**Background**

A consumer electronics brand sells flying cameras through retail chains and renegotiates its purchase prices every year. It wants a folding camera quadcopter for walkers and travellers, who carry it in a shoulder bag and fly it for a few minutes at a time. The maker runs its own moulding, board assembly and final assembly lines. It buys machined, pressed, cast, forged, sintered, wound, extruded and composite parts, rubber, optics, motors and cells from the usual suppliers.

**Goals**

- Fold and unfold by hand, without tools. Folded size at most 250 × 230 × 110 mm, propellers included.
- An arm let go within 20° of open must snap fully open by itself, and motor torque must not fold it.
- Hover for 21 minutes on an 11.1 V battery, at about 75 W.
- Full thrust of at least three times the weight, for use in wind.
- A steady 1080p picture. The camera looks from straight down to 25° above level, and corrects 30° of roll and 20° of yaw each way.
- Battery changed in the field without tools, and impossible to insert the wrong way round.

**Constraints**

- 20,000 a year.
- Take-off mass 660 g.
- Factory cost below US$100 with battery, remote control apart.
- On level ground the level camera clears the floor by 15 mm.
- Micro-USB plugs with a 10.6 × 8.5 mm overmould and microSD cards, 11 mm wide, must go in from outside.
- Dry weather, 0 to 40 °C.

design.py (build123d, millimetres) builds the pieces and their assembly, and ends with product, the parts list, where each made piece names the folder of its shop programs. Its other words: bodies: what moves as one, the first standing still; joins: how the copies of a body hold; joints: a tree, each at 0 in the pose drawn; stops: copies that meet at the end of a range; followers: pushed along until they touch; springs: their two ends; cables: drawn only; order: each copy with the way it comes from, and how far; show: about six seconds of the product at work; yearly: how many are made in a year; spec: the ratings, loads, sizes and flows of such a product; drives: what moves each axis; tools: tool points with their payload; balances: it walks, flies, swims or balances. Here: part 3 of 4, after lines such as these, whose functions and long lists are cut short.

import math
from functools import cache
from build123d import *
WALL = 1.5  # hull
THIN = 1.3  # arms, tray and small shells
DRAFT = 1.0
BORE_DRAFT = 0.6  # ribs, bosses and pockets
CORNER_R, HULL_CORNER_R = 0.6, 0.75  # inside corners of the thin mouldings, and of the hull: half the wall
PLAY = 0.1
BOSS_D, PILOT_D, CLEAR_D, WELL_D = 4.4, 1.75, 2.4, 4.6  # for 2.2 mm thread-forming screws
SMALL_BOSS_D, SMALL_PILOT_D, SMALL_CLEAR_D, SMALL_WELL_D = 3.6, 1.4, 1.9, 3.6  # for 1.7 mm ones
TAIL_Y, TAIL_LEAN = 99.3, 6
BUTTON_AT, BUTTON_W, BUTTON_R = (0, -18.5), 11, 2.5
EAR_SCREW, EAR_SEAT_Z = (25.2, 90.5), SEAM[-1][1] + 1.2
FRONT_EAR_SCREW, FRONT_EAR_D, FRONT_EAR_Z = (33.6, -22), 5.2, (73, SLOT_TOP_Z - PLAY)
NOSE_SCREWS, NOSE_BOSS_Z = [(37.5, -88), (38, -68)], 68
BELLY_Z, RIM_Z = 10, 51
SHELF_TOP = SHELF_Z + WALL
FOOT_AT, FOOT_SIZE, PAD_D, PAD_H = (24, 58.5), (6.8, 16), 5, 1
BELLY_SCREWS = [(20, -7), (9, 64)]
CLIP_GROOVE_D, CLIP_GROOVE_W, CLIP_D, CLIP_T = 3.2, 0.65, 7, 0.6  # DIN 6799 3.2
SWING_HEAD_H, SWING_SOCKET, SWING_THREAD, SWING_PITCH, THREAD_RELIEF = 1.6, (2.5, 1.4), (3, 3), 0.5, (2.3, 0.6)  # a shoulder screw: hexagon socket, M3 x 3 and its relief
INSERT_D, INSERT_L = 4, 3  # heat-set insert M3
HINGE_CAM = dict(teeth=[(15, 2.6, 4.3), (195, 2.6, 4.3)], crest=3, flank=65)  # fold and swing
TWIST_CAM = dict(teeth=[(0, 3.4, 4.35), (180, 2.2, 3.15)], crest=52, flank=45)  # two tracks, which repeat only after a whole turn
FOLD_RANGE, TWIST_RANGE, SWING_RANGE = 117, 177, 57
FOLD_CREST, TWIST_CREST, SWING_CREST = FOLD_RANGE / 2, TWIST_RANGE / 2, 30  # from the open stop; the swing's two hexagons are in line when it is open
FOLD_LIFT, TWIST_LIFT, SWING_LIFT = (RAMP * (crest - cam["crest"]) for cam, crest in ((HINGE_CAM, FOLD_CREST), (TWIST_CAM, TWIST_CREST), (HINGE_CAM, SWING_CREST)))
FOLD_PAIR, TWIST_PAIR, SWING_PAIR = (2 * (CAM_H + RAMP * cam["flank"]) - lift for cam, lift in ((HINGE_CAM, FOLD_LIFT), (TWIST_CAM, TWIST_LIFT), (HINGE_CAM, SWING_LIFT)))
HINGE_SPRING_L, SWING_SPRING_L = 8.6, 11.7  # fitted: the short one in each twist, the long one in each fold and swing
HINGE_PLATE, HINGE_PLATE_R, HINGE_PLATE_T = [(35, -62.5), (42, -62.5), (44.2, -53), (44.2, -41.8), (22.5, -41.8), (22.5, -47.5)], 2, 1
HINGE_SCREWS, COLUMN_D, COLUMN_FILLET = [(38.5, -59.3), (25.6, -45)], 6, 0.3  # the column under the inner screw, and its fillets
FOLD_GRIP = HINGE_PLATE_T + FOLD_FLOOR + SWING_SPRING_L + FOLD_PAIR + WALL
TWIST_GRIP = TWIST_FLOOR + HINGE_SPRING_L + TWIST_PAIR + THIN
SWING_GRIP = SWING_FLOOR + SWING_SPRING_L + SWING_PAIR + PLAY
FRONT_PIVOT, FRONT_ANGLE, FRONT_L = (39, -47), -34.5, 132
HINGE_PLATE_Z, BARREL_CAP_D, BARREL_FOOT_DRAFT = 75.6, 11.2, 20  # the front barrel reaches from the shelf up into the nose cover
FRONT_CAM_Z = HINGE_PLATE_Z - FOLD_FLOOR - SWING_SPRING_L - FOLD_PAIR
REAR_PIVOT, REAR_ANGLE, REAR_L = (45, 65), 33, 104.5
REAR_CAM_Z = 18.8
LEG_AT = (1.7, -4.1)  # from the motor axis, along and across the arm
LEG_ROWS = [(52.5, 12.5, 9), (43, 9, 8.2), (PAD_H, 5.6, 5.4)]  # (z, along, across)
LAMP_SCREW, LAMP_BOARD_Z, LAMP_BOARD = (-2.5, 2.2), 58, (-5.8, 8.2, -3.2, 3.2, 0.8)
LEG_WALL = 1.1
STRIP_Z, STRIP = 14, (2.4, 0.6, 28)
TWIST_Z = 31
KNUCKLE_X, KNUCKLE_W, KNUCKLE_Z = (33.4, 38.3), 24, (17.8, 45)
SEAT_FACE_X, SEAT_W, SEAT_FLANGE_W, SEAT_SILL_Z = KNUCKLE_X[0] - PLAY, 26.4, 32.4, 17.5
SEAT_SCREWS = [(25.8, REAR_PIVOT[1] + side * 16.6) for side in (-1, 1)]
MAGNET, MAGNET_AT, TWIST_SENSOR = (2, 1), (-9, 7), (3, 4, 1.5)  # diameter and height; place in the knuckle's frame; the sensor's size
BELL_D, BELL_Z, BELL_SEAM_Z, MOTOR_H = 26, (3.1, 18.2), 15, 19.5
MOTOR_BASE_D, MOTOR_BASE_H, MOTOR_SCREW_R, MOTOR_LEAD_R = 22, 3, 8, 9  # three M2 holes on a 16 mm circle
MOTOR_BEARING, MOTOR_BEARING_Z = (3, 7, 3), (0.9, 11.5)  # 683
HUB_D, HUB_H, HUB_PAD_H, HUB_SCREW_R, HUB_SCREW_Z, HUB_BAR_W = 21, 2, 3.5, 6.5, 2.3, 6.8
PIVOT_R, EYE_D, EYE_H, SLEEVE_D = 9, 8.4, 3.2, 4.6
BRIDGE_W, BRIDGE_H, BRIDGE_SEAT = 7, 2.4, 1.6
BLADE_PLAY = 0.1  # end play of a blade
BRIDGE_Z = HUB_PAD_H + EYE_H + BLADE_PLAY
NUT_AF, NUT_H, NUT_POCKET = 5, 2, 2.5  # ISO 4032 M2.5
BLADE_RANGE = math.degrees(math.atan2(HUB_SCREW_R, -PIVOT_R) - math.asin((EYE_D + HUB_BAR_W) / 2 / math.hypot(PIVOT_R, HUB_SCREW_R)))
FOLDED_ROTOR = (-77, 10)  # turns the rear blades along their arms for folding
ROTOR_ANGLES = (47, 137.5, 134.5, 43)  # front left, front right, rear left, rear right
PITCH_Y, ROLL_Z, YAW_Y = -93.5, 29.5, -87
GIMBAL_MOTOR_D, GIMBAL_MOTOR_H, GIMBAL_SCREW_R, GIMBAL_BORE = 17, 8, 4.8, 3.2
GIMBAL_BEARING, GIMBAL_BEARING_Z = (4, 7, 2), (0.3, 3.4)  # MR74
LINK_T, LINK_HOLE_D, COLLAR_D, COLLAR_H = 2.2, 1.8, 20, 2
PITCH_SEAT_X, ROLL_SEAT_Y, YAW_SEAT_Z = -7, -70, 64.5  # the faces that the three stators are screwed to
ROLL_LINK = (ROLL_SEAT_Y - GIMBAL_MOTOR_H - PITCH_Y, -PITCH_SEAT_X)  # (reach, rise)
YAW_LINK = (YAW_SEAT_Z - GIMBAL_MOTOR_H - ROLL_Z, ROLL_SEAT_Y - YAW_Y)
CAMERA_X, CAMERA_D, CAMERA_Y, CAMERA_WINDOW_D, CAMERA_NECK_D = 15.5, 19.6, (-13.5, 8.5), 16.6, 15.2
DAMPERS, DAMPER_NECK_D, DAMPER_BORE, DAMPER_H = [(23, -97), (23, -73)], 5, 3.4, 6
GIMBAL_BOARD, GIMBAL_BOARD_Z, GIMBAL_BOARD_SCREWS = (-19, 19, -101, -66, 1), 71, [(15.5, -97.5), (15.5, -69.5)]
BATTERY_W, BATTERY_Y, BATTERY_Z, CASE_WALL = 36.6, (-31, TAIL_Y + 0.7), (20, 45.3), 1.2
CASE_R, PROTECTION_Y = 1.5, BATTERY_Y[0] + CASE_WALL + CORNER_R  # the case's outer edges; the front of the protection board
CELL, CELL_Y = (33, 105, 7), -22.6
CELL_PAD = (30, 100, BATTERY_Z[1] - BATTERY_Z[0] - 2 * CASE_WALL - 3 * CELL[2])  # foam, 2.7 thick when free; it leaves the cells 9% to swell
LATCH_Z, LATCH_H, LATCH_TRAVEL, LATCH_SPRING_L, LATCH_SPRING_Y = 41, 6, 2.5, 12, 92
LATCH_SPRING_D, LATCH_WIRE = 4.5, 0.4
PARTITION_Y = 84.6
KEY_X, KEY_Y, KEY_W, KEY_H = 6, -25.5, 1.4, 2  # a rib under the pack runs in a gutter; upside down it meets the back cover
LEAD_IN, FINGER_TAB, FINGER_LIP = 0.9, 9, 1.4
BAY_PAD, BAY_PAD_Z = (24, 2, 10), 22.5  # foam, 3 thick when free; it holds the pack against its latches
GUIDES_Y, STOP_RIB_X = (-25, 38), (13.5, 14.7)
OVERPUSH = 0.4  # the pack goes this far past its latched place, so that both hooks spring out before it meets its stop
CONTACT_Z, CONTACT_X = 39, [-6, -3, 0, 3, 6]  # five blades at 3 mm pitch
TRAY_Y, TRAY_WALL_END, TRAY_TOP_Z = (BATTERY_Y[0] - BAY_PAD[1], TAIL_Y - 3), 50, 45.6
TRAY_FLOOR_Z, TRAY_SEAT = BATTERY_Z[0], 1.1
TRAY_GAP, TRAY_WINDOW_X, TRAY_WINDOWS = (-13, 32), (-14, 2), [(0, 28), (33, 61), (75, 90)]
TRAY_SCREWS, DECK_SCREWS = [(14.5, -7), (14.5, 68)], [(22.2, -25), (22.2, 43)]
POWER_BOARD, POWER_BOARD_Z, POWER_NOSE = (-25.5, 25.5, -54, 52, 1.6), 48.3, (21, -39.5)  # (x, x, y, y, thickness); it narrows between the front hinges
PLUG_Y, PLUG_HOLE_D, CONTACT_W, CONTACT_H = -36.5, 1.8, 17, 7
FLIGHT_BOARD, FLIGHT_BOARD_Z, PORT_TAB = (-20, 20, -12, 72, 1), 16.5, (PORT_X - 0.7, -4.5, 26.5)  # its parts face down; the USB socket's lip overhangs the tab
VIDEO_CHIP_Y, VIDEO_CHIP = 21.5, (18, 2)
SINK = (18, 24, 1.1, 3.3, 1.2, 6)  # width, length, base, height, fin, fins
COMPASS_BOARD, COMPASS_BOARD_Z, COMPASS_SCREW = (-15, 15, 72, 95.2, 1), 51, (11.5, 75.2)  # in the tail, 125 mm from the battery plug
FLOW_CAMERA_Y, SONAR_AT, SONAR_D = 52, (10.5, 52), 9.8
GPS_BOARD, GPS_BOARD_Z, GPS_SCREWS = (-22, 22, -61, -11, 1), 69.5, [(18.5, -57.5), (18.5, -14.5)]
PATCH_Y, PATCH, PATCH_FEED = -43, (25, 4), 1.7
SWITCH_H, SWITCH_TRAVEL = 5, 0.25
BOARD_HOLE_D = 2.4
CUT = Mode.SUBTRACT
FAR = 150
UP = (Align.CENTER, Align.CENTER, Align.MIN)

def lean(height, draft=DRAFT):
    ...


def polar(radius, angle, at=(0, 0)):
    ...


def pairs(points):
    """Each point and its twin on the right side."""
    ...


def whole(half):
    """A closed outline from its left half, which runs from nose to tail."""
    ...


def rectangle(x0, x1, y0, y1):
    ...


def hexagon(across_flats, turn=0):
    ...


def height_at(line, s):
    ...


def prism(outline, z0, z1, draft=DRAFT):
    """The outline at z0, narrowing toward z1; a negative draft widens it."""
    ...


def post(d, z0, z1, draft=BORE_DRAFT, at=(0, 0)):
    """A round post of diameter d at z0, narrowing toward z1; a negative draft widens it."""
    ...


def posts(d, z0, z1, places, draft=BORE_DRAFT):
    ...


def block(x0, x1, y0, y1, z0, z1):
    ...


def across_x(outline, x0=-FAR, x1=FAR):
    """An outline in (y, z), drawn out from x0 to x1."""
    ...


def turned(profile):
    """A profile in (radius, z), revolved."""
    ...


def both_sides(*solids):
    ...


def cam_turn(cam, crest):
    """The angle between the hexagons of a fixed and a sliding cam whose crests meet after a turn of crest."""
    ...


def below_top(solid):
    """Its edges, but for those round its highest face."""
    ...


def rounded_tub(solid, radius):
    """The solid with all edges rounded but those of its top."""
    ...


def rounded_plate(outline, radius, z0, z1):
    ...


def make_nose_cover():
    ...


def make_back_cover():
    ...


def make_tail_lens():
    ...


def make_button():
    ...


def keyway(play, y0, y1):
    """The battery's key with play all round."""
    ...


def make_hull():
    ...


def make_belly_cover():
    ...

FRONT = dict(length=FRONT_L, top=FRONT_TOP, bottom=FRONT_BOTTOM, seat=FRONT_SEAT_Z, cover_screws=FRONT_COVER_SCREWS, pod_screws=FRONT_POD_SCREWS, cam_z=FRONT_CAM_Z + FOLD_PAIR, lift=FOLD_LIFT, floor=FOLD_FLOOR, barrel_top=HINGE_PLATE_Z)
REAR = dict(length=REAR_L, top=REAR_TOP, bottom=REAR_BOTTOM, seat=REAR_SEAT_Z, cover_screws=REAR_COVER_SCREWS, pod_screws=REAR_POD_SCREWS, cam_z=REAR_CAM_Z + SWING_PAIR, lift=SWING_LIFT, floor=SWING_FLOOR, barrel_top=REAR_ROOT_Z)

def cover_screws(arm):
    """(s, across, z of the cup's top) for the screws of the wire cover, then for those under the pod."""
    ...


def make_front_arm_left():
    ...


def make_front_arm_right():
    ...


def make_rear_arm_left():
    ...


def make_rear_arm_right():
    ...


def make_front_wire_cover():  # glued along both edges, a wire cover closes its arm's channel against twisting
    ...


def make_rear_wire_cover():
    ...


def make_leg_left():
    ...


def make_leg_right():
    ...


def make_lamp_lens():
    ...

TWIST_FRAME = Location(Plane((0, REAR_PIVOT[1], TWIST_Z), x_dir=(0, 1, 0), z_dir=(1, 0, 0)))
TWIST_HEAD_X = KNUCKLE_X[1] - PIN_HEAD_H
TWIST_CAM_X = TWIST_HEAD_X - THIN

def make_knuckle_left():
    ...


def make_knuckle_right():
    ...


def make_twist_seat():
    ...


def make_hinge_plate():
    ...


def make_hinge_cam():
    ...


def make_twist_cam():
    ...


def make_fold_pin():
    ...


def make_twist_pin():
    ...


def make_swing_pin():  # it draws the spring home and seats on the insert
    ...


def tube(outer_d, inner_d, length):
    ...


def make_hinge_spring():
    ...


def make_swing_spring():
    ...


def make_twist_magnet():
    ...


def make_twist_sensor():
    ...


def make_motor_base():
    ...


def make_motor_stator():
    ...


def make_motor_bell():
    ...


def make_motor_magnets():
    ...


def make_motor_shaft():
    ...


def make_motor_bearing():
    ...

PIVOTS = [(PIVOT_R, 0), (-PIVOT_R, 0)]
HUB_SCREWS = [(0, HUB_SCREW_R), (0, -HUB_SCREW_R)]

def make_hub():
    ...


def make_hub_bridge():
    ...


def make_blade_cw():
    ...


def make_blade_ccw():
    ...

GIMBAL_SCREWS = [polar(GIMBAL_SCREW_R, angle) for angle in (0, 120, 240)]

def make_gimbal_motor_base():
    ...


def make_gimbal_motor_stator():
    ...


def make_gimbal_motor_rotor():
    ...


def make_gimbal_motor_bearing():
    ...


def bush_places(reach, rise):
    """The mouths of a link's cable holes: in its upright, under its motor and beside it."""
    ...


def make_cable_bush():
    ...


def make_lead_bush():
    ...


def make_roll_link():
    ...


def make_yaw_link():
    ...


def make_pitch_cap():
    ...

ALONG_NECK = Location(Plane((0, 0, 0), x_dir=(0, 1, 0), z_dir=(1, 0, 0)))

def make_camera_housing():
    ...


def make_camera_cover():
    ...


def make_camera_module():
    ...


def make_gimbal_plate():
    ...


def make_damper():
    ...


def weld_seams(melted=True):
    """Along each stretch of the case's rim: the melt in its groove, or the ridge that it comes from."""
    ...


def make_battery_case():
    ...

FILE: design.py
def make_battery_lid():
    z, (y0, y1) = BATTERY_Z[1] - CASE_WALL, BATTERY_Y
    grown = lean(z - BATTERY_Z[0])
    w = BATTERY_W / 2 + grown
    with BuildPart() as lid:
        with BuildSketch(Plane.XY.offset(z)):
            with Locations((0, (y0 + y1 - 0.5) / 2)):
                RectangleRounded(2 * w, y1 - y0 - 0.5 + 2 * grown, CASE_R)
        extrude(amount=CASE_WALL)
        chamfer(lid.faces().sort_by(Axis.Z)[-1].edges(), 0.4)
        add(across_x([(y0 - 1, z + CASE_WALL - LEAD_IN), (y0 + 1.6, z + CASE_WALL), (y0 - 1, z + CASE_WALL)]), mode=CUT)  # lead-in
        inner = w - CASE_WALL - CORNER_R
        add([block(-inner, inner, PARTITION_Y - 1.3, PARTITION_Y - 0.1, z, z - 1.5), *both_sides(block(11, inner, y0 - grown + CASE_WALL + PLAY, y0 + 2.1, z, z - 1.5))])  # they locate the lid for welding
        add(weld_seams())
    return lid.part


def moulded_lid():
    """The lid before welding."""
    with BuildPart() as lid:
        add(make_battery_lid())
        add(weld_seams(), mode=CUT)
        add(weld_seams(melted=False))
    return lid.part


def make_battery_latch():
    """Drawn about its spring's axis; the hook points to +x, and the finger tab, whose lip draws the pack out, to +y."""
    x, (front, catch, back, tab) = LATCH_SPRING_L / 2, (y - LATCH_SPRING_Y for y in (PARTITION_Y + 1.2, TAIL_Y - 1.85, TAIL_Y - 0.75, TAIL_Y + FINGER_TAB))
    with BuildPart() as latch:
        with BuildSketch():
            Polygon((x, front), (x + 2, front), (x + 2, back - 2), (15, back - 2), (15, front), (17, front), (17, -1), (20.9, catch - 0.6), (20.9, catch), (17, catch), (17, back), (x + 2, back),
                    (x + 2, tab - 2), (x + 2 + FINGER_LIP, tab - 1.4), (x + 2 + FINGER_LIP, tab), (x, tab), align=None)
        extrude(amount=LATCH_H / 2, both=True)
        add(post(3.2, x, x - 2, 5).moved(ALONG_NECK))  # spring spigot
    return latch.part


def make_latch_spring():
    return tube(LATCH_SPRING_D, LATCH_SPRING_D - 2 * LATCH_WIRE, LATCH_SPRING_L)


def make_cell():
    with BuildPart() as cell:
        Box(*CELL, align=(Align.CENTER, Align.MIN, Align.MIN))
        fillet(cell.edges().filter_by(Axis.Y), 1.5)
    return cell.part


def make_cell_pad():
    with BuildPart() as pad:
        Box(*CELL_PAD, align=UP)
    return pad.part


def make_bay_pad():
    with BuildPart() as pad:
        Box(*BAY_PAD, align=(Align.CENTER, Align.MIN, Align.MIN))
    return pad.part


def make_protection_board():
    with BuildPart() as board:
        add(block(-15, 15, PROTECTION_Y, PROTECTION_Y + 1, BATTERY_Z[0] + CASE_WALL, CONTACT_Z - 3.6))
        add([block(x - 2.5, x + 2.5, PROTECTION_Y + 1, PROTECTION_Y + 2.1, 24, 30) for x in (-9.5, -3.2, 3.2, 9.5)])
    return board.part


def contact_row(half_plan, play):
    """Five blades or slots, each of a plan (half width, y) that is mirrored about its middle."""
    return [prism([(x + dx, y) for dx, y in whole(half_plan)], CONTACT_Z - 2 - play, CONTACT_Z + 2 + play, 0) for x in CONTACT_X]


def make_battery_socket():
    y, w, low, top = BATTERY_Y[0], CONTACT_W / 2, CONTACT_Z - CONTACT_H / 2, BATTERY_Z[1] - CASE_WALL
    with BuildPart() as socket:
        add(block(-w, w, y - 1.4, y + 7, low, top))
        add([block(-w - 1.5, w + 1.5, y + a, y + b, low, top) for a, b in ((-1.4, -0.45), (0.95, 2))])  # flanges on both faces of the case's wall
        add(contact_row([(1.1, y - 1.4), (0.55, y - 0.4), (0.55, y + 1), (0.33, y + 2.5), (0.33, y + 3.5), (0.55, y + 4.2), (0.55, y + 5.5)], 0.35), mode=CUT)  # funnels and sprung contacts
    return socket.part


def make_battery_plug():
    with BuildPart() as plug:
        add(block(-CONTACT_W / 2, CONTACT_W / 2, PLUG_Y - 3, PLUG_Y + 3, CONTACT_Z - CONTACT_H / 2, POWER_BOARD_Z))
        add(contact_row([(0.3, PLUG_Y), (0.3, BATTERY_Y[0] + 4.3), (0.1, BATTERY_Y[0] + 5)], 0))
        add(posts(PLUG_HOLE_D - 0.2, POWER_BOARD_Z, POWER_BOARD_Z + POWER_BOARD[4] + 1, [(x, PLUG_Y) for x in CONTACT_X], 0))
    return plug.part


def tray_body(depth, top):
    w = BATTERY_W / 2 + 0.4 + THIN - depth + lean(depth) - lean(THIN)
    return prism(rectangle(-w, w, TRAY_Y[0] - THIN + depth + lean(THIN - depth), TRAY_Y[1] + 5), TRAY_FLOOR_Z - THIN + depth, top, -DRAFT)


def tray_notches():
    """The side walls are low at the tail, and between the guides, where air passes the pack."""
    return [across_x([(y0 + 1.5, sill), (y1 - 1.5, sill), (y1 + 1, 60), (y0 - 1, 60)]) for y0, y1, sill in ((TRAY_WALL_END, FAR, TRAY_FLOOR_Z + 1.5), (*TRAY_GAP, TRAY_FLOOR_Z + 5))]


def plug_cradle(wall, end_y):
    """The pocket that holds the battery plug, so that no force reaches its solder joints."""
    w = CONTACT_W / 2 + PLAY / 2 + wall
    return prism(rectangle(-w, w, PLUG_Y - 3 - PLAY / 2 - wall, end_y), CONTACT_Z - CONTACT_H / 2 - wall, TRAY_TOP_Z, -BORE_DRAFT)


def make_battery_tray():
    cups, guide = pairs(TRAY_SCREWS), BATTERY_W / 2 + PLAY
    with BuildPart() as tray:
        add([rounded_tub(tray_body(0, TRAY_TOP_Z), CORNER_R + THIN), plug_cradle(THIN, TRAY_Y[0] - 1)])
        fillet([e for e in below_top(tray.part) if abs(e.center().X) < CONTACT_W and TRAY_Y[0] - 2 < e.center().Y < TRAY_Y[0] and e.center().Z > TRAY_FLOOR_Z + 5], CORNER_R)  # round the cradle's root
        add([*posts(BOSS_D, TRAY_TOP_Z, TRAY_TOP_Z - 6.5, pairs(DECK_SCREWS)), keyway(1.1, KEY_Y - 1.5, TRAY_Y[1])])
        add([rounded_tub(tray_body(THIN, TRAY_TOP_Z + 1), CORNER_R), plug_cradle(0, TRAY_Y[0] + 1), keyway(0.15, KEY_Y - 0.5, FAR)], mode=CUT)
        chin = across_x([(TRAY_Y[0] - 2, TRAY_FLOOR_Z - 0.2), (TRAY_Y[0] + 1, TRAY_FLOOR_Z - THIN - 0.1), (TRAY_Y[0] - 2, TRAY_FLOOR_Z - THIN - 0.1)])  # clears the hull's rising floor
        add([block(-FAR, FAR, TRAY_Y[1], FAR, 0, FAR), *tray_notches(), chin], mode=CUT)
        add([rounded_plate(rectangle(*TRAY_WINDOW_X, *span), 2, TRAY_FLOOR_Z - THIN, TRAY_FLOOR_Z) for span in TRAY_WINDOWS], mode=CUT)
        guides = [[(guide + 1.1, y - 3), (guide, y - 2), (guide, y + 2), (guide + 1.1, y + 9), (guide + 2.5, y + 9), (guide + 2.5, y - 3)] for y in GUIDES_Y]  # they steer the pack onto the blades
        add(both_sides(*(prism(rib, TRAY_FLOOR_Z, TRAY_TOP_Z - 1) & tray_body(THIN / 2, TRAY_TOP_Z) for rib in guides)))
        add(both_sides(prism(rectangle(STOP_RIB_X[0] - 0.3, STOP_RIB_X[1] + 0.3, TRAY_Y[0] - 1, BATTERY_Y[0] - OVERPUSH), TRAY_FLOOR_Z, CONTACT_Z - 3)))  # the pack's home stop
        add(posts(WELL_D + 2.2, FLIGHT_BOARD_Z, TRAY_FLOOR_Z - 1, cups, -DRAFT))
        add(posts(WELL_D, FLIGHT_BOARD_Z + TRAY_SEAT, TRAY_FLOOR_Z, cups, -DRAFT) + posts(CLEAR_D, FLIGHT_BOARD_Z, TRAY_FLOOR_Z, cups, 0), mode=CUT)
        add(posts(PILOT_D, TRAY_TOP_Z, TRAY_TOP_Z - 6.5, pairs(DECK_SCREWS)), mode=CUT)
    return tray.part


def make_board_deck():
    (x, y0), (_, y1) = DECK_SCREWS
    with BuildPart() as deck:
        with BuildSketch(Plane.XY.offset(TRAY_TOP_Z)):
            with Locations((0, (TRAY_Y[0] + TRAY_WALL_END) / 2)):
                RectangleRounded(2 * x - 4, TRAY_WALL_END - TRAY_Y[0], 2)
            with Locations(*pairs(DECK_SCREWS)):
                SlotOverall(8, BOSS_D + 0.6)
            with Locations((0, (y0 + y1) / 2)):
                with GridLocations(17, 25, 2, 3):
                    RectangleRounded(12, 20, 3, mode=CUT)  # air passes from the cells to the louvres
        extrude(amount=1.2)
        skid = lambda y: [(y - 3, TRAY_TOP_Z), (y - 2, BATTERY_Z[1] + PLAY / 2), (y + 2, BATTERY_Z[1] + PLAY / 2), (y + 7, TRAY_TOP_Z)]
        add(both_sides(*(across_x(skid(y), 15.5, 17.5) for y in GUIDES_Y)))  # they hold the pack down
        add(posts(BOSS_D + 0.4, TRAY_TOP_Z + 1, POWER_BOARD_Z, pairs(DECK_SCREWS)))
        add(posts(CLEAR_D, TRAY_TOP_Z, POWER_BOARD_Z, pairs(DECK_SCREWS), 0), mode=CUT)
    return deck.part


# ================================================================ boards and what they carry
def bare_board(size, holes, hole_d=BOARD_HOLE_D):
    with BuildPart() as board:
        add(rounded_plate(board_outline(size), 1, 0, size[4]))
        add(posts(hole_d, 0, size[4], holes, 0), mode=CUT)
    return board.part


def board_outline(size):
    x0, x1, y0, y1, _ = size
    if size == POWER_BOARD:
        return whole([(POWER_NOSE[0], y0), POWER_NOSE, (x1, POWER_NOSE[1]), (x1, y1)])
    tab = [(x1, PORT_TAB[1]), (PORT_TAB[0], PORT_TAB[1]), (PORT_TAB[0], PORT_TAB[2]), (x1, PORT_TAB[2])] * (size == FLIGHT_BOARD)
    return [(x0, y0), (x1, y0), *tab, (x1, y1), (x0, y1)]


def make_power_board():
    with BuildPart() as board:
        add(bare_board(POWER_BOARD, pairs(DECK_SCREWS)))
        add(posts(PLUG_HOLE_D, 0, POWER_BOARD[4], [(x, PLUG_Y) for x in CONTACT_X], 0), mode=CUT)
    return board.part


def make_flight_board():
    return bare_board(FLIGHT_BOARD, pairs(TRAY_SCREWS))


def make_satellite_board():
    return bare_board(GPS_BOARD, pairs(GPS_SCREWS))


def make_compass_board():
    return bare_board(COMPASS_BOARD, pairs([COMPASS_SCREW]), SMALL_CLEAR_D)


def make_gimbal_board():
    return bare_board(GIMBAL_BOARD, pairs(GIMBAL_BOARD_SCREWS), SMALL_CLEAR_D)


def make_lamp_board():
    return bare_board(LAMP_BOARD, [(LAMP_SCREW[0], 0)], SMALL_CLEAR_D)


def make_video_chip():
    with BuildPart() as chip:
        Box(VIDEO_CHIP[0], VIDEO_CHIP[0], VIDEO_CHIP[1], align=UP)
    return chip.part


def sink_section():
    width, _, base, height, fin, fins = SINK
    pitch = (width - fin) / (fins - 1)
    outline = [(-width / 2, 0), (width / 2, 0)]
    for k in range(fins):
        x = width / 2 - k * pitch
        outline += [(x, base)] * (k > 0) + [(x, height), (x - fin, height)] + [(x - fin, base)] * (k < fins - 1)
    return outline

def make_heat_sink():
    with BuildPart() as sink:
        with BuildSketch(Plane.XZ):
            Polygon(*sink_section(), align=None)
        extrude(amount=SINK[1] / 2, both=True)
    return sink.part


def make_flow_camera():
    with BuildPart() as camera:
        Box(8, 8, 3.5, align=UP)
        Cylinder(2.7, 7, align=UP)
    return camera.part


def make_sonar():
    with BuildPart() as can:
        Cylinder(SONAR_D / 2, 7, align=UP)
        add(post(SONAR_D - 2, 6.5, 7, 0), mode=CUT)
    return can.part


def make_patch_antenna():
    with BuildPart() as patch:
        Box(PATCH[0], PATCH[0], PATCH[1], align=UP)
        chamfer(patch.edges().filter_by(Axis.Z), 1.5)
        add(post(2.5, PATCH[1], PATCH[1] + 0.5, 30, (0, PATCH_FEED)))
    return patch.part


def make_strip_antenna():
    with BuildPart() as strip:
        Box(*STRIP, align=UP)
    return strip.part


def make_switch_body():
    with BuildPart() as body:
        Box(6, 6, 3.5, align=UP)
        with GridLocations(7.4, 4.5, 2, 2):
            Box(1.6, 0.7, 0.3, align=UP)
        add(post(3.7, 2.7 - SWITCH_TRAVEL, 3.5, 0), mode=CUT)
    return body.part


def make_switch_plunger():
    with BuildPart() as plunger:
        add(post(3.5, 2.7, SWITCH_H, 0))
    return plunger.part


# ================================================================ standard parts
def screw(d, length, head_d, head_h, tip=0.25, socket=None):
    """Origin under the head, shank toward -z; a cross recess, or a hexagon socket of that size."""
    r, edge = d / 2, (0.2 if socket and head_h >= d else 0.45 * head_h)
    point = 0.4 * r if tip > 0.5 else 0.75 * r
    with BuildPart() as part:
        add(turned([(0, -length), (point, -length), (r, tip - length), (r, 0), (head_d / 2, 0), (head_d / 2, head_h - edge), (head_d / 2 - edge, head_h), (0, head_h)]))
        with BuildSketch(Plane.XY.offset(head_h)):
            if socket:
                RegularPolygon(socket / math.sqrt(3), 6)
            else:
                Rectangle(0.55 * head_d, 0.13 * head_d)
                Rectangle(0.13 * head_d, 0.55 * head_d)
        extrude(amount=-0.6 * head_h, mode=CUT)
    return part.part


def make_pivot_nut():
    with BuildPart() as nut:
        add(prism(hexagon(NUT_AF), 0, NUT_H, 0))
        add(post(2.5, 0, NUT_H, 0), mode=CUT)
    return nut.part


def make_swing_insert():
    with BuildPart() as insert:
        add(post(INSERT_D, 0, -INSERT_L, 0))
        add(post(SWING_THREAD[0], 0, -INSERT_L, 0), mode=CUT)
    return insert.part


def make_clip():
    with BuildPart() as clip:
        with BuildSketch():
            Circle(CLIP_D / 2)
            Circle(CLIP_GROOVE_D / 2, mode=CUT)
            Polygon((0, -1.35), (1.2, -1.35), (3.7, -2.1), (3.7, 2.1), (1.2, 1.35), (0, 1.35), align=None, mode=CUT)
        extrude(amount=CLIP_T)
    return clip.part


def make_foot_pad():
    with BuildPart() as pad:
        add(post(PAD_D, 0, -PAD_H, 22))
    return pad.part


# ================================================================ where things stand
def frame(origin, z_dir, x_dir):
    return Location(Plane(origin, x_dir=x_dir, z_dir=z_dir))


def other(place):
    """The same place on the right side, for a piece that is mirrored about its own XZ plane or symmetric to it."""
    plane = Plane(place)
    return frame(*((-v.X, v.Y, v.Z) for v in (plane.origin, plane.z_dir, plane.x_dir)))


def sides(*places):
    """All places on the left, then all on the right."""
    return [*places, *map(other, places)]


FLIP = Rot(180, 0, 0)
FRONT_FRAME, REAR_FRAME = Location((*FRONT_PIVOT, 0), FRONT_ANGLE), Location((*REAR_PIVOT, 0), REAR_ANGLE)
ARMS = [(FRONT, FRONT_FRAME), (REAR, REAR_FRAME)]
MOTORS = [place for arm, at in ARMS for place in sides(at * Pos(arm["length"], 0, arm["seat"]))]
ROTORS = [Location(motor.position, angle) for motor, angle in zip(MOTORS, ROTOR_ANGLES)]
HUBS = [rotor * Pos(0, 0, MOTOR_H) for rotor in ROTORS]
BLADES = [[hub * Rot(0, 0, turn) * Pos(PIVOT_R, 0, HUB_PAD_H + (BLADE_PLAY + EYE_H) / 2) for turn in (0, 180)] for hub in HUBS]
CLOCKWISE = (0, 3)

# each detent: origin on the back of its fixed cam, z toward the spring, x along a corner of the sliding cam
FOLD_DETENT, SWING_DETENT = FRONT_FRAME * Pos(0, 0, FRONT_CAM_Z), REAR_FRAME * Pos(0, 0, REAR_CAM_Z)
TWIST_DETENT = TWIST_FRAME * Pos(0, 0, TWIST_CAM_X) * FLIP
DETENTS = [*sides(FOLD_DETENT), *sides(TWIST_DETENT), *sides(SWING_DETENT)]
# for each detent: its cam, the turn of the sliding cam to the crest, the height of the two cams, their lift and the spring's length
HINGES = [(cam, hand * crest, pair, lift, spring) for cam, crest, pair, lift, spring in (
    (HINGE_CAM, FOLD_CREST, FOLD_PAIR, FOLD_LIFT, SWING_SPRING_L), (TWIST_CAM, -TWIST_CREST, TWIST_PAIR, TWIST_LIFT, HINGE_SPRING_L), (HINGE_CAM, SWING_CREST, SWING_PAIR, SWING_LIFT, SWING_SPRING_L)) for hand in (1, -1)]
FIXED_CAMS = [at * Rot(0, 0, cam_turn(cam, crest)) for at, (cam, crest, *_) in zip(DETENTS, HINGES)]
SPRING_SEATS = [at * Pos(0, 0, pair) for at, (_, _, pair, *_) in zip(DETENTS, HINGES)]
PINS = [*sides(FOLD_DETENT * Pos(0, 0, -WALL) * FLIP), *sides(TWIST_FRAME * Pos(0, 0, TWIST_HEAD_X)), *sides(SWING_DETENT * FLIP)]
CLIPS = [pin * Pos(0, 0, -grip - CLIP_T) * Rot(0, 0, turn) for pin, grip, turn in zip(PINS, [FOLD_GRIP] * 2 + [TWIST_GRIP] * 2, (180, 180, 90, -90))]
HINGE_PLATES = [Pos(0, 0, HINGE_PLATE_Z), Pos(0, 0, HINGE_PLATE_Z + HINGE_PLATE_T) * Rot(0, 180, 0)]
TWIST_MAGNETS = sides(TWIST_FRAME * Pos(*MAGNET_AT, KNUCKLE_X[0] + PLAY))
SENSOR_Y, SENSOR_Z = REAR_PIVOT[1] + MAGNET_AT[0], TWIST_Z + MAGNET_AT[1]
TWIST_SENSORS = sides(frame((SEAT_FACE_X - 1.6 - lean(SENSOR_Z - SEAT_SILL_Z, BORE_DRAFT), SENSOR_Y, SENSOR_Z), (-1, 0, -lean(1, BORE_DRAFT)), (0, 1, 0)))  # flat on the drafted wall

YAW_MOTOR = frame((0, YAW_Y, YAW_SEAT_Z), (0, 0, -1), (0, -1, 0))
ROLL_MOTOR = frame((0, ROLL_SEAT_Y, ROLL_Z), (0, -1, 0), (0, 0, 1))
PITCH_MOTOR = frame((PITCH_SEAT_X, PITCH_Y, ROLL_Z), (1, 0, 0), (0, 1, 0))
GIMBAL_MOTORS = [YAW_MOTOR, ROLL_MOTOR, PITCH_MOTOR]
GIMBAL_ROTORS = [YAW_MOTOR, frame((0, ROLL_SEAT_Y, ROLL_Z), (0, -1, 0), (1, 0, 0)), PITCH_MOTOR]
BUSHES = [motor * place for motor, sizes in ((ROLL_MOTOR, YAW_LINK), (PITCH_MOTOR, ROLL_LINK)) for place in bush_places(*sizes)]
CAMERA = Pos(CAMERA_X, PITCH_Y, ROLL_Z)
FLIGHT_FRAME = Location((0, 0, FLIGHT_BOARD_Z), (0, 180, 0))
UNDER_FLIGHT_BOARD = FLIGHT_FRAME * Pos(0, 0, FLIGHT_BOARD[4])
SWITCH = Pos(*BUTTON_AT, GPS_BOARD_Z + GPS_BOARD[4])
LATCH = Pos(0, LATCH_SPRING_Y, LATCH_Z)
LEG_TIP = FRONT_FRAME * Pos(FRONT_L + LEG_AT[0], LEG_AT[1], 0)
LEG_INSIDE = [(LEG_ROWS[2][0] + 1.5 * LEG_WALL, LEG_ROWS[2][2] / 2 - LEG_WALL), (LEG_ROWS[1][0], LEG_ROWS[1][2] / 2 - LEG_WALL)]  # (z, across) of the wall that the antenna lies on
STRIP_PLACE = LEG_TIP * frame((0, height_at(LEG_INSIDE, STRIP_Z), STRIP_Z), (0, LEG_INSIDE[1][1] - LEG_INSIDE[0][1], LEG_INSIDE[1][0] - LEG_INSIDE[0][0]), (1, 0, 0))


def arm_screws(arm, at, screws):
    return sides(*[at * Pos(s, t, z - 1.2) * FLIP for s, t, z in screws])


if __name__ == "__main__":
    motor_base, motor_stator, motor_bearing, motor_bell, motor_magnets, motor_shaft = (
        make() for make in (make_motor_base, make_motor_stator, make_motor_bearing, make_motor_bell, make_motor_magnets, make_motor_shaft))
    gimbal_base, gimbal_stator, gimbal_bearing, gimbal_rotor = (make() for make in (make_gimbal_motor_base, make_gimbal_motor_stator, make_gimbal_motor_bearing, make_gimbal_motor_rotor))
    hub, bridge, blade_cw, blade_ccw, nut = make_hub(), make_hub_bridge(), make_blade_cw(), make_blade_ccw(), make_pivot_nut()
    fold_pin, twist_pin, swing_pin, clip = make_fold_pin(), make_twist_pin(), make_swing_pin(), make_clip()
    cam, twist_cam, hinge_spring, swing_spring, hinge_plate, insert = make_hinge_cam(), make_twist_cam(), make_hinge_spring(), make_swing_spring(), make_hinge_plate(), make_swing_insert()
    front_cover, rear_cover, lens, lamp_board, strip = make_front_wire_cover(), make_rear_wire_cover(), make_lamp_lens(), make_lamp_board(), make_strip_antenna()
    damper, bush, pad, cell, latch, sonar = make_damper(), make_cable_bush(), make_foot_pad(), make_cell(), make_battery_latch(), make_sonar()
    tapping_22, tapping_22_long, tapping_17 = screw(2.2, 6.5, 4.2, 1.8, 1.76), screw(2.2, 9.5, 4.2, 1.8, 1.76), screw(1.7, 5, 3.2, 1.4, 1.36)
    magnet, sensor = make_twist_magnet(), make_twist_sensor()
    pan_m2, pan_m16, cap_m2, button_m25 = screw(2, 4, 4, 1.6), screw(1.6, 4, 3.2, 1.3), screw(2, 5, 3.8, 2, socket=1.5), screw(2.5, 8, 4.7, 1.4, socket=1.5)
    assembly = Compound(children=[
        Location() * make_hull(),  # Hull-1
        Location() * make_nose_cover(),  # Nose cover-1
        Location() * make_back_cover(),  # Back cover-1
        Location() * make_tail_lens(),  # Tail lens-1
        Location() * make_belly_cover(),  # Belly cover-1
        Location() * make_button(),  # Button-1
        *[Pos(x, y, NOSE_BOSS_Z - WALL) * FLIP * tapping_22_long for x, y in pairs(NOSE_SCREWS)],  # Nose screw
        *[Pos(x, y, z) * tapping_22 for at, z in ((EAR_SCREW, EAR_SEAT_Z), (FRONT_EAR_SCREW, FRONT_EAR_Z[1])) for x, y in pairs([at])],  # Ear screw
        *[Pos(x, y, BELLY_Z - WALL) * FLIP * tapping_17 for x, y in pairs(BELLY_SCREWS)],  # Belly screw
        *[place * Pos(0, 0, PAD_H) * pad for place in sides(LEG_TIP) + [Pos(x, y + dy, 0) for x, y in pairs([FOOT_AT]) for dy in (-3.4, 3.8)]],  # Foot pad
        # arms
        FRONT_FRAME * make_front_arm_left(),  # Front arm left-1
        other(FRONT_FRAME) * make_front_arm_right(),  # Front arm right-1
        REAR_FRAME * make_rear_arm_left(),  # Rear arm left-1
        other(REAR_FRAME) * make_rear_arm_right(),  # Rear arm right-1
        *[place * front_cover for place in sides(FRONT_FRAME)],  # Front wire cover
        *[place * rear_cover for place in sides(REAR_FRAME)],  # Rear wire cover
        FRONT_FRAME * make_leg_left(),  # Leg left-1
        other(FRONT_FRAME) * make_leg_right(),  # Leg right-1
        *[place * lens for place in sides(FRONT_FRAME)],  # Lamp lens
        *[place * lamp_board for place in sides(FRONT_FRAME * Pos(FRONT_L, LAMP_SCREW[1], LAMP_BOARD_Z))],  # Lamp board
        *[place * tapping_17 for place in sides(FRONT_FRAME * Pos(FRONT_L + LAMP_SCREW[0], LAMP_SCREW[1], LAMP_BOARD_Z + LAMP_BOARD[4]))],  # Lamp screw
        *[place * strip for place in sides(STRIP_PLACE * Pos(0, -STRIP[1] / 2))],  # Strip antenna
        *[place * tapping_17 for arm, at in ARMS for place in arm_screws(arm, at, cover_screws(arm)[0])],  # Wire cover screw
        *[place * tapping_17 for arm, at in ARMS for place in arm_screws(arm, at, cover_screws(arm)[1])],  # Pod screw
        # hinges
        TWIST_FRAME * make_knuckle_left(),  # Knuckle left-1
        other(TWIST_FRAME) * make_knuckle_right(),  # Knuckle right-1
        Location() * make_twist_seat(),  # Twist seat-1
        *[Pos(x, y, SEAT_SILL_Z + THIN) * tapping_22 for x, y in pairs(SEAT_SCREWS)],  # Seat screw
        *[place * hinge_plate for place in HINGE_PLATES],  # Hinge plate
        *[Pos(side * x, y, HINGE_PLATE_Z + HINGE_PLATE_T) * tapping_22 for side in (1, -1) for x, y in HINGE_SCREWS],  # Hinge screw
        *[place * cam for k in (0, 1, 4, 5) for place in (FIXED_CAMS[k], SPRING_SEATS[k] * FLIP)],  # Hinge cam
        *[place * twist_cam for k in (2, 3) for place in (FIXED_CAMS[k], SPRING_SEATS[k] * FLIP)],  # Twist cam
        *[place * hinge_spring for place in SPRING_SEATS[2:4]],  # Hinge spring
        *[place * swing_spring for place in SPRING_SEATS[4:] + SPRING_SEATS[:2]],  # Swing spring
        *[place * Pos(0, 0, -SWING_GRIP) * insert for place in PINS[4:]],  # Swing insert
        *[place * fold_pin for place in PINS[:2]],  # Fold pin
        *[place * twist_pin for place in PINS[2:4]],  # Twist pin
        *[place * swing_pin for place in PINS[4:]],  # Swing pin
        *[place * clip for place in CLIPS],  # Clip
        *[place * magnet for place in TWIST_MAGNETS],  # Twist magnet
        *[place * sensor for place in TWIST_SENSORS],  # Twist sensor
        # lift motors and propellers
        *[place * motor_base for place in MOTORS],  # Motor base
        *[place * motor_stator for place in MOTORS],  # Motor stator
        *[place * Pos(0, 0, z) * motor_bearing for place in MOTORS for z in MOTOR_BEARING_Z],  # Motor bearing
        *[place * motor_bell for place in ROTORS],  # Motor bell
        *[place * motor_magnets for place in ROTORS],  # Motor magnets
        *[place * motor_shaft for place in ROTORS],  # Motor shaft
        *[place * Pos(*polar(MOTOR_SCREW_R, angle), -WALL) * FLIP * pan_m2 for place in MOTORS for angle in (0, 120, 240)],  # Motor screw
        *[place * hub for place in HUBS],  # Hub
        *[place * Pos(0, 0, BRIDGE_Z) * bridge for place in HUBS],  # Hub bridge
        *[place * blade_cw for k in CLOCKWISE for place in BLADES[k]],  # Blade CW
        *[place * blade_ccw for k in range(4) if k not in CLOCKWISE for place in BLADES[k]],  # Blade CCW
        *[place * Pos(x, y, BRIDGE_Z + BRIDGE_SEAT) * button_m25 for place in HUBS for x, y in PIVOTS],  # Pivot screw
        *[place * Pos(x, y, NUT_POCKET - NUT_H) * Rot(0, 0, 30) * nut for place in HUBS for x, y in PIVOTS],  # Pivot nut
        *[place * Pos(x, y, HUB_SCREW_Z) * cap_m2 for place in HUBS for x, y in HUB_SCREWS],  # Hub screw
        # gimbal and camera
        *[Pos(x, y, SHELF_TOP + DAMPER_H / 2) * damper for x, y in pairs(DAMPERS)],  # Damper
        Location() * make_gimbal_plate(),  # Gimbal plate-1
        *[place * gimbal_base for place in GIMBAL_MOTORS],  # Gimbal motor base
        *[place * gimbal_stator for place in GIMBAL_MOTORS],  # Gimbal motor stator
        *[place * Pos(0, 0, z) * gimbal_bearing for place in GIMBAL_MOTORS for z in GIMBAL_BEARING_Z],  # Gimbal motor bearing
        *[place * gimbal_rotor for place in GIMBAL_ROTORS],  # Gimbal motor rotor
        *[place * Pos(x, y, -LINK_T) * FLIP * pan_m16 for place in GIMBAL_MOTORS for x, y in GIMBAL_SCREWS],  # Stator screw
        *[place * Pos(x, y, GIMBAL_MOTOR_H + LINK_T) * pan_m16 for place in GIMBAL_ROTORS for x, y in GIMBAL_SCREWS],  # Rotor screw
        ROLL_MOTOR * make_yaw_link(),  # Yaw link-1
        PITCH_MOTOR * make_roll_link(),  # Roll link-1
        *[place * bush for place in BUSHES[:-1]],  # Cable bush
        BUSHES[-1] * make_lead_bush(),  # Lead bush-1
        PITCH_MOTOR * Pos(0, 0, -LINK_T) * FLIP * make_pitch_cap(),  # Pitch cap-1
        CAMERA * make_camera_housing(),  # Camera housing-1
        CAMERA * make_camera_cover(),  # Camera cover-1
        CAMERA * make_camera_module(),  # Camera module-1
        Pos(0, 0, GIMBAL_BOARD_Z) * make_gimbal_board(),  # Gimbal board-1
        *[Pos(x, y, GIMBAL_BOARD_Z + GIMBAL_BOARD[4]) * tapping_17 for x, y in pairs(GIMBAL_BOARD_SCREWS)],  # Gimbal board screw
        # battery
        Location() * make_battery_case(),  # Battery case-1
        Location() * make_battery_lid(),  # Battery lid-1
        *[Pos(0, CELL_Y, BATTERY_Z[0] + CASE_WALL + k * CELL[2]) * cell for k in range(3)],  # Cell
        Pos(0, CELL_Y + CELL[1] / 2, BATTERY_Z[0] + CASE_WALL + 3 * CELL[2]) * make_cell_pad(),  # Cell pad-1
        Location() * make_protection_board(),  # Protection board-1
        Location() * make_battery_socket(),  # Battery socket-1
        *[LATCH * Rot(0, turn, 0) * latch for turn in (0, 180)],  # Battery latch
        LATCH * ALONG_NECK * Pos(0, 0, -LATCH_SPRING_L / 2) * make_latch_spring(),  # Latch spring-1
        # tray and boards
        Location() * make_battery_tray(),  # Battery tray-1
        Pos(0, TRAY_Y[0] - lean(BAY_PAD_Z - TRAY_FLOOR_Z), BAY_PAD_Z) * Rot(DRAFT, 0, 0) * make_bay_pad(),  # Bay pad-1
        *[Pos(x, y, FLIGHT_BOARD_Z + TRAY_SEAT) * tapping_22 for x, y in pairs(TRAY_SCREWS)],  # Tray screw
        Location() * make_board_deck(),  # Board deck-1
        Pos(0, 0, POWER_BOARD_Z) * make_power_board(),  # Power board-1
        Location() * make_battery_plug(),  # Battery plug-1
        *[Pos(x, y, POWER_BOARD_Z + POWER_BOARD[4]) * tapping_22_long for x, y in pairs(DECK_SCREWS)],  # Deck screw
        FLIGHT_FRAME * make_flight_board(),  # Flight board-1
        UNDER_FLIGHT_BOARD * Pos(0, VIDEO_CHIP_Y) * make_video_chip(),  # Video chip-1
        UNDER_FLIGHT_BOARD * Pos(0, VIDEO_CHIP_Y, VIDEO_CHIP[1]) * make_heat_sink(),  # Heat sink-1
        UNDER_FLIGHT_BOARD * Pos(0, FLOW_CAMERA_Y) * make_flow_camera(),  # Flow camera-1
        *[UNDER_FLIGHT_BOARD * Pos(x, y) * sonar for x, y in pairs([SONAR_AT])],  # Sonar
        Pos(0, 0, GPS_BOARD_Z) * make_satellite_board(),  # Satellite board-1
        Pos(0, PATCH_Y, GPS_BOARD_Z + GPS_BOARD[4]) * make_patch_antenna(),  # Patch antenna-1
        SWITCH * make_switch_body(),  # Switch body-1
        SWITCH * make_switch_plunger(),  # Switch plunger-1
        *[Pos(x, y, GPS_BOARD_Z) * FLIP * tapping_22 for x, y in pairs(GPS_SCREWS)],  # Satellite screw
        Pos(0, 0, COMPASS_BOARD_Z) * make_compass_board(),  # Compass board-1
        *[Pos(x, y, COMPASS_BOARD_Z + COMPASS_BOARD[4]) * tapping_17 for x, y in pairs([COMPASS_SCREW])],  # Compass screw
    ])


# ================================================================ the product
GREY, BLACK, SILVER = "#55585d plastic", "#3a3a3f plastic", "#d4d5d9 paint"
CORNERS = ["front left", "front right", "rear left", "rear right"]
HAND = ["left", "right"]
X, Y, Z, BACK_X, BACK_Y, DOWN = [1, 0, 0], [0, 1, 0], [0, 0, 1], [-1, 0, 0], [0, -1, 0], [0, 0, -1]


def made(name, material, finish):
    return {name: {"folder": name.lower().replace(" ", "_"), "material": material, "finish": finish}}


def bought(name, sold_as, material, finish, grams, **more):
    return {name: {"bought": sold_as, "material": material, "finish": finish, "grams": grams, **more}}


def tapped(d, pitch, places, z0, z1):
    return [{"male": False, "d": d, "pitch": pitch, "from": [x, y, z0], "to": [x, y, z1]} for x, y in places]


def copies(name, count, group=0):
    """The names of one group of a piece's copies."""
    return [f"{name}-{group * count + k + 1}" for k in range(count)]


def spot(place, x=0.0, y=0.0, z=0.0):
    return [round(v, 3) for v in (place * Pos(x, y, z)).position]


def way(place, x=0.0, y=0.0, z=1.0):
    return [round(v, 5) for v in (place * Pos(x, y, z)).position - place.position]


def put(names, come_from=None, travel=30):
    return {"put": [names] if isinstance(names, str) else names, **({"from": come_from, "travel": travel} if come_from else {})}


LIFT_MOTOR = "brushless outrunner motor 2207, 1100 KV, 11.1 V 12 A, shaft 3"
GIMBAL_MOTOR = "brushless gimbal motor 1303, 5 V 0.4 A, hollow shaft 3.2, sine and cosine Hall sensors"
SWITCH_NAME = "tactile switch 6 x 6 x 5, surface mount, 3.5 N"
PIECES = {
    **made("Hull", "PC-ABS", GREY), **made("Nose cover", "PC-ABS", GREY), **made("Back cover", "PC-ABS", GREY), **made("Belly cover", "PC-ABS", GREY), **made("Button", "ABS", GREY),
    **{name: entry for hand in HAND for part, material in (("Front arm", "PA6-GF30"), ("Rear arm", "PA6-GF30"), ("Knuckle", "PA6-GF30"), ("Leg", "PC-ABS"))
       for name, entry in made(f"{part} {hand}", material, GREY).items()},
    **made("Front wire cover", "PC-ABS", GREY), **made("Rear wire cover", "PC-ABS", GREY), **made("Twist seat", "PA6-GF30", GREY), **made("Lamp lens", "PC", "#e8eaf6 plastic"),
    **made("Tail lens", "PC", "#e8eaf6 plastic"), **made("Hinge plate", "stainless steel 304", "stainless steel"),
    **made("Hinge cam", "alloy steel 42CrMo4", "steel"), **made("Twist cam", "alloy steel 42CrMo4", "steel"),  # cams, pins and their bores are greased
    **{name: entry for hinge in ("Fold", "Twist", "Swing") for name, entry in made(f"{hinge} pin", "stainless steel 304", "stainless steel").items()},
    **made("Hinge spring", "spring steel", "steel"), **made("Swing spring", "spring steel", "steel"), **made("Latch spring", "stainless steel 304", "stainless steel"),
    **made("Hub", "PA6-GF30", "#26262a plastic"), **made("Hub bridge", "PA6-GF30", BLACK), **made("Blade CW", "PA6-GF30", "#45444a plastic"), **made("Blade CCW", "PA6-GF30", "#45444a plastic"),
    **made("Damper", "silicone", "black rubber"), **made("Gimbal plate", "PC", BLACK), **made("Yaw link", "aluminium A380", SILVER), **made("Roll link", "aluminium A380", SILVER),
    **made("Pitch cap", "ABS", SILVER), **made("Camera housing", "ABS", SILVER), **made("Camera cover", "ABS", SILVER),
    **made("Battery case", "PC-ABS V0", GREY), **made("Battery lid", "PC-ABS V0", GREY), **made("Battery latch", "acetal (POM)", BLACK),
    **made("Battery tray", "PC-ABS V0", BLACK), **made("Board deck", "PC-ABS V0", BLACK), **made("Heat sink", "aluminium 6063-T6", "black anodised"),
    **{name: entry for board in ("Power", "Flight", "Satellite", "Compass", "Gimbal", "Lamp") for name, entry in made(f"{board} board", "FR4", "green").items()},
    **bought("Motor base", LIFT_MOTOR, "aluminium", "black anodised", 3.4, threads=tapped(2, 0.4, [polar(MOTOR_SCREW_R, a) for a in (0, 120, 240)], 0, MOTOR_BASE_H)),
    **bought("Motor stator", LIFT_MOTOR, "copper on silicon steel", "copper", 13.5), **bought("Motor bearing", LIFT_MOTOR, "steel", "steel", 0.4),
    **bought("Motor bell", LIFT_MOTOR, "aluminium and steel", "aluminium", 7.5, threads=tapped(2, 0.4, HUB_SCREWS, MOTOR_H, MOTOR_H - 2.8)),
    **bought("Motor magnets", LIFT_MOTOR, "neodymium", "nickel", 4), **bought("Motor shaft", LIFT_MOTOR, "hardened steel", "steel", 1.6),
    **bought("Gimbal motor base", GIMBAL_MOTOR, "aluminium", "aluminium", 1.4, threads=tapped(1.6, 0.35, GIMBAL_SCREWS, 0, LINK_T)),
    **bought("Gimbal motor stator", GIMBAL_MOTOR, "copper on silicon steel", "copper", 2), **bought("Gimbal motor bearing", GIMBAL_MOTOR, "steel", "steel", 0.15),
    **bought("Gimbal motor rotor", GIMBAL_MOTOR, "aluminium and steel", "aluminium", 3.2, threads=tapped(1.6, 0.35, GIMBAL_SCREWS, GIMBAL_MOTOR_H, GIMBAL_MOTOR_H - LINK_T)),
    **bought("Cable bush", "silicone sleeving 3 x 3.6, cut to 2.2", "silicone", "black rubber", 0.01), **bought("Lead bush", "silicone sleeving 2 x 2.6, cut to 2.2", "silicone", "black rubber", 0.01),
    **bought("Camera module", "1080p camera module, M12 lens, with inertial sensor, 3.3 V 0.6 W", "glass and plastic", "#1c1a1a plastic", 6),
    **bought("Cell", "lithium polymer pouch cell 7033105, 3.7 V, 2600 mAh, 20 C", "aluminium foil", "aluminium", 54),
    **bought("Cell pad", "self-adhesive foam pad 30 x 100 x 2.7", "foam", "black rubber", 0.6), **bought("Bay pad", "self-adhesive foam pad 24 x 10 x 3", "foam", "black rubber", 0.1),
    **bought("Protection board", "3S lithium protection and balancing board 50 A with thermistor and 60 A fuse", "FR4", "green", 3),
    **bought("Battery socket", "blade battery connector, flanged socket, 5 ways, 3 mm pitch, 50 A", "PA6 and brass", "black plastic", 2),
    **bought("Battery plug", "blade battery connector, right-angle plug, 5 ways, 3 mm pitch, 50 A", "PA6 and brass", "black plastic", 2.5),
    **bought("Video chip", "1080p video encoder and 2.4 GHz radio module with memory, clock, shield and SD interface, solder-down, 18 x 18, 3.3 V 1.5 W", "FR4 and nickel silver", "nickel", 1.3),
    **bought("Flow camera", "optical flow sensor module with lens, 3.3 V", "plastic", "black plastic", 0.6),
    **bought("Sonar", "ultrasonic transducer 10 mm, 40 kHz", "aluminium", "aluminium", 0.7),
    **bought("Twist magnet", "disc magnet 2 x 1, N35, nickel-plated", "neodymium", "nickel", 0.024),
    **bought("Twist sensor", "Hall switch 5 V, closes at 3 to 6 mT, potted on a board 3 x 4, 1.5 thick, with three-wire lead", "FR4", "green", 0.05),
    **bought("Patch antenna", "ceramic GNSS patch antenna 25 x 25 x 4", "ceramic", "#d9b99b plastic", 9),
    **bought("Strip antenna", "2.4 GHz printed strip antenna with coaxial lead", "FR4", "black plastic", 0.3),
    **bought("Switch body", SWITCH_NAME, "pa6", "black plastic", 0.25), **bought("Switch plunger", SWITCH_NAME, "pom", "grey plastic", 0.034),
    **{name: {"bought": "TAPPING 2.2x6.5"} for name in ("Ear screw", "Tray screw", "Satellite screw", "Seat screw", "Hinge screw")}, **{name: {"bought": "TAPPING 2.2x9.5"} for name in ("Nose screw", "Deck screw")},
    **{name: {"bought": "TAPPING 1.7x5"} for name in ("Belly screw", "Lamp screw", "Wire cover screw", "Pod screw", "Gimbal board screw", "Compass screw")},
    # the machine screws and the swing pins carry a nylon locking patch, which their names leave out
    "Motor screw": {"bought": "ISO7045 M2x4"}, "Stator screw": {"bought": "ISO7045 M1.6x4"}, "Rotor screw": {"bought": "ISO7045 M1.6x4"},
    "Hub screw": {"bought": "ISO4762 M2x5", "finish": "blackened steel"}, "Pivot screw": {"bought": "ISO7380 M2.5x8", "finish": "stainless steel"}, "Pivot nut": {"bought": "ISO4032 M2.5"},
    "Clip": {"bought": "DIN6799 3.2"}, "Foot pad": {"bought": "FOOT 5x1"}, "Swing insert": {"bought": "INSERT M3x3"},
}
PIECES["Swing pin"]["threads"] = [{"male": True, "d": SWING_THREAD[0], "pitch": SWING_PITCH, "from": [0, 0, -SWING_GRIP - THREAD_RELIEF[1]], "to": [0, 0, -SWING_GRIP - SWING_THREAD[1]]}]
PIECES["Battery lid"]["set"] = True  # its energy director melts into the weld

bodies, joints, stops, followers, springs, drives, joins = {"frame": ["Hull-1"]}, [], [], [], [], [], []
front_steps, rear_steps, propeller_steps = [], [], []


def joint(name, kind, on, members, at, axis, **more):
    bodies[name] = members
    joints.append({"name": name, "type": kind, "on": on, "moves": name, "at": at, "axis": axis, **more})


def detent(k, name, holder, cams, spring):
    """The sliding cam of hinge k, which its spring presses onto the fixed cam."""
    at, (fixed, sliding), (*_, lift, length) = SPRING_SEATS[k], cams, HINGES[k]
    joint(f"{name} cam", "slide", holder, [sliding], spot(at), way(at), range=[-PLAY, lift + PLAY])
    followers.append({"joint": f"{name} cam", "between": [sliding, fixed], "toward": -1})
    springs.append({"copy": spring, "from": [f"{name} cam", spot(at)], "to": [holder, spot(at, z=length)]})
    return [sliding, fixed]


def motor_parts(k):
    return [f"Motor base-{k + 1}", f"Motor stator-{k + 1}", *copies("Motor bearing", 2, k)], [f"Motor {part}-{k + 1}" for part in ("bell", "magnets", "shaft")]


def clip_step(k):
    return put(f"Clip-{k + 1}", way(CLIPS[k], x=-1, z=0), 10)


for k, hand in enumerate(HAND):
    n, out, turn = k + 1, (X, BACK_X)[k], (Z, DOWN)[k]
    fold_cams, swing_cams, twist_cams = copies("Hinge cam", 2, k), copies("Hinge cam", 2, k + 2), copies("Twist cam", 2, k)
    # rear arm: the knuckle twists on the hull, the arm swings on the knuckle
    arm, knuckle, name = f"Rear arm {hand}-1", f"Knuckle {hand}-1", f"rear {hand}"
    fixed, turning = motor_parts(k + 2)
    screws = [f"Wire cover screw-{n + 4}", *copies("Pod screw", 2, k + 2)]
    joint(f"{name} twist", "hinge", "frame", [knuckle, twist_cams[0], f"Twist pin-{n}", f"Clip-{n + 2}", swing_cams[0], f"Swing pin-{n}", f"Swing insert-{n}", f"Twist magnet-{n}"],
          spot(DETENTS[k + 2]), BACK_X, range=[0, TWIST_RANGE], lifted=True)
    joints[-1]["holds_by"] = detent(k + 2, f"{name} twist", "frame", twist_cams, f"Hinge spring-{n}")
    joint(f"{name} swing", "hinge", f"{name} twist", [arm, f"Rear wire cover-{n}", f"Swing spring-{n}", *fixed, *copies("Motor screw", 3, k + 2), *screws],
          spot(DETENTS[k + 4]), turn, range=[0, SWING_RANGE])
    joints[-1]["holds_by"] = detent(k + 4, f"{name} swing", f"{name} swing", swing_cams, f"Swing spring-{n}")
    stops += [{"joint": f"{name} twist", "at": at, "between": [knuckle, "Twist seat-1"]} for at in (0, TWIST_RANGE)]
    stops += [{"joint": f"{name} swing", "at": at, "between": [arm, knuckle]} for at in (0, SWING_RANGE)]
    joins += [[f"Twist magnet-{n}", knuckle, "glue"], [f"Twist sensor-{n}", "Twist seat-1", "glue"]]
    joins += [[f"Swing insert-{n}", knuckle, "press"], [f"Rear wire cover-{n}", arm, "glue"]]
    rear_steps += [
        {"group": f"{hand} knuckle", "steps": [put(knuckle), put(f"Swing insert-{n}", DOWN), put(twist_cams[0], (BACK_X, X)[k]), put(f"Twist magnet-{n}", (BACK_X, X)[k])]},
        put(f"Hinge spring-{n}", out), put(twist_cams[1], out), put(f"@{hand} knuckle", out), put(f"Twist pin-{n}", out), clip_step(k + 2),
        {"group": f"{name} arm", "steps": [put(arm), put(fixed + turning, Z), put(copies("Motor screw", 3, k + 2), DOWN), put(f"Rear wire cover-{n}", DOWN), put(screws, DOWN)]},
        # the arm goes into its fork empty; spring and cams follow through the lower lug, and the pin screws them home
        put(f"@{name} arm", out), *(put(part, DOWN) for part in (f"Swing spring-{n}", *swing_cams[::-1], f"Swing pin-{n}"))]
    # front arm: it folds back along the waist once the rear arm is out of its leg's way
    arm, leg, name = f"Front arm {hand}-1", f"Leg {hand}-1", f"front {hand}"
    fixed, turning = motor_parts(k)
    in_leg = [f"Strip antenna-{n}", f"Lamp board-{n}", f"Lamp screw-{n}"]
    joint(f"{name} fold", "hinge", "frame", [arm, leg, f"Front wire cover-{n}", f"Lamp lens-{n}", f"Foot pad-{n}", f"Swing spring-{n + 2}", *in_leg, *fixed, *copies("Motor screw", 3, k),
                                             *copies("Wire cover screw", 2, k), *copies("Pod screw", 2, k)],
          spot(DETENTS[k]), turn, range=[0, FOLD_RANGE], lifted=True, after={f"rear {hand} twist": TWIST_RANGE, f"rear {hand} rotor": FOLDED_ROTOR[k], f"rear {hand} swing": SWING_RANGE})
    joints[-1]["holds_by"] = detent(k, f"{name} fold", f"{name} fold", fold_cams, f"Swing spring-{n + 2}")
    stops += [{"joint": f"{name} fold", "at": at, "between": [arm, "Hull-1"]} for at in (0, FOLD_RANGE)]
    joins += [[f"Lamp lens-{n}", arm, "glue"], [f"Front wire cover-{n}", arm, "glue"], [f"Strip antenna-{n}", leg, "glue"], [f"Foot pad-{n}", leg, "glue"]]
    front_steps += [
        {"group": f"{hand} leg", "steps": [put(leg), *(put(part, Z, 50) for part in in_leg), put(f"Foot pad-{n}", DOWN)]},
        {"group": f"{name} arm", "steps": [put(arm), put(fixed + turning, Z), put(copies("Motor screw", 3, k), DOWN), put(f"Lamp lens-{n}", DOWN), put(f"Front wire cover-{n}", DOWN),
                                           put(copies("Wire cover screw", 2, k), DOWN), put(f"@{hand} leg", DOWN), put(copies("Pod screw", 2, k), DOWN)]},
        # cams, spring and arm are stacked on the standing pin, and the plate's screws draw them down
        put(f"Fold pin-{n}", DOWN), *(put(part, Z) for part in (*fold_cams, f"Swing spring-{n + 2}", f"@{name} arm", f"Hinge plate-{n}", copies("Hinge screw", 2, k))), clip_step(k)]

for k, corner in enumerate(CORNERS):
    n, (fixed, turning) = k + 1, motor_parts(k)
    blades = copies("Blade CW", 2, k // 2) if k in CLOCKWISE else copies("Blade CCW", 2, k // 2)
    hub_parts = [f"Hub-{n}", f"Hub bridge-{n}", *(name for part in ("Pivot screw", "Pivot nut", "Hub screw") for name in copies(part, 2, k))]
    joint(f"{corner} rotor", "hinge", f"{corner} {'fold' if k < 2 else 'swing'}", turning + hub_parts, spot(MOTORS[k]), DOWN if k in CLOCKWISE else Z)
    drives.append({"joint": f"{corner} rotor", "by": [f"Motor stator-{n}", f"Motor magnets-{n}"], "rated": 0.05, "peak": 0.09, "speed": 9000 * 6})
    for j, blade in enumerate(blades):
        joint(f"{corner} blade {j + 1}", "hinge", f"{corner} rotor", [blade], spot(BLADES[k][j]), Z, range=[-BLADE_RANGE, BLADE_RANGE])
        stops += [{"joint": f"{corner} blade {j + 1}", "at": at, "between": [blade, f"Hub-{n}"]} for at in (-BLADE_RANGE, BLADE_RANGE)]
    propeller_steps += [
        {"group": f"{corner} propeller", "steps": [put(f"Hub-{n}"), put(copies("Pivot nut", 2, k), DOWN), put(blades, Z), put(f"Hub bridge-{n}", Z), put(copies("Pivot screw", 2, k), Z)]},
        put(f"@{corner} propeller", Z), put(copies("Hub screw", 2, k), Z)]


def gimbal_motor(k):
    return [f"Gimbal motor base-{k + 1}", f"Gimbal motor stator-{k + 1}", *copies("Gimbal motor bearing", 2, k)]


carried = [["Yaw link-1", *copies("Cable bush", 3), *gimbal_motor(1), *copies("Stator screw", 3, 1)],
           ["Roll link-1", "Cable bush-4", "Cable bush-5", "Lead bush-1", "Pitch cap-1", *gimbal_motor(2), *copies("Stator screw", 3, 2)],
           ["Camera housing-1", "Camera cover-1", "Camera module-1"]]
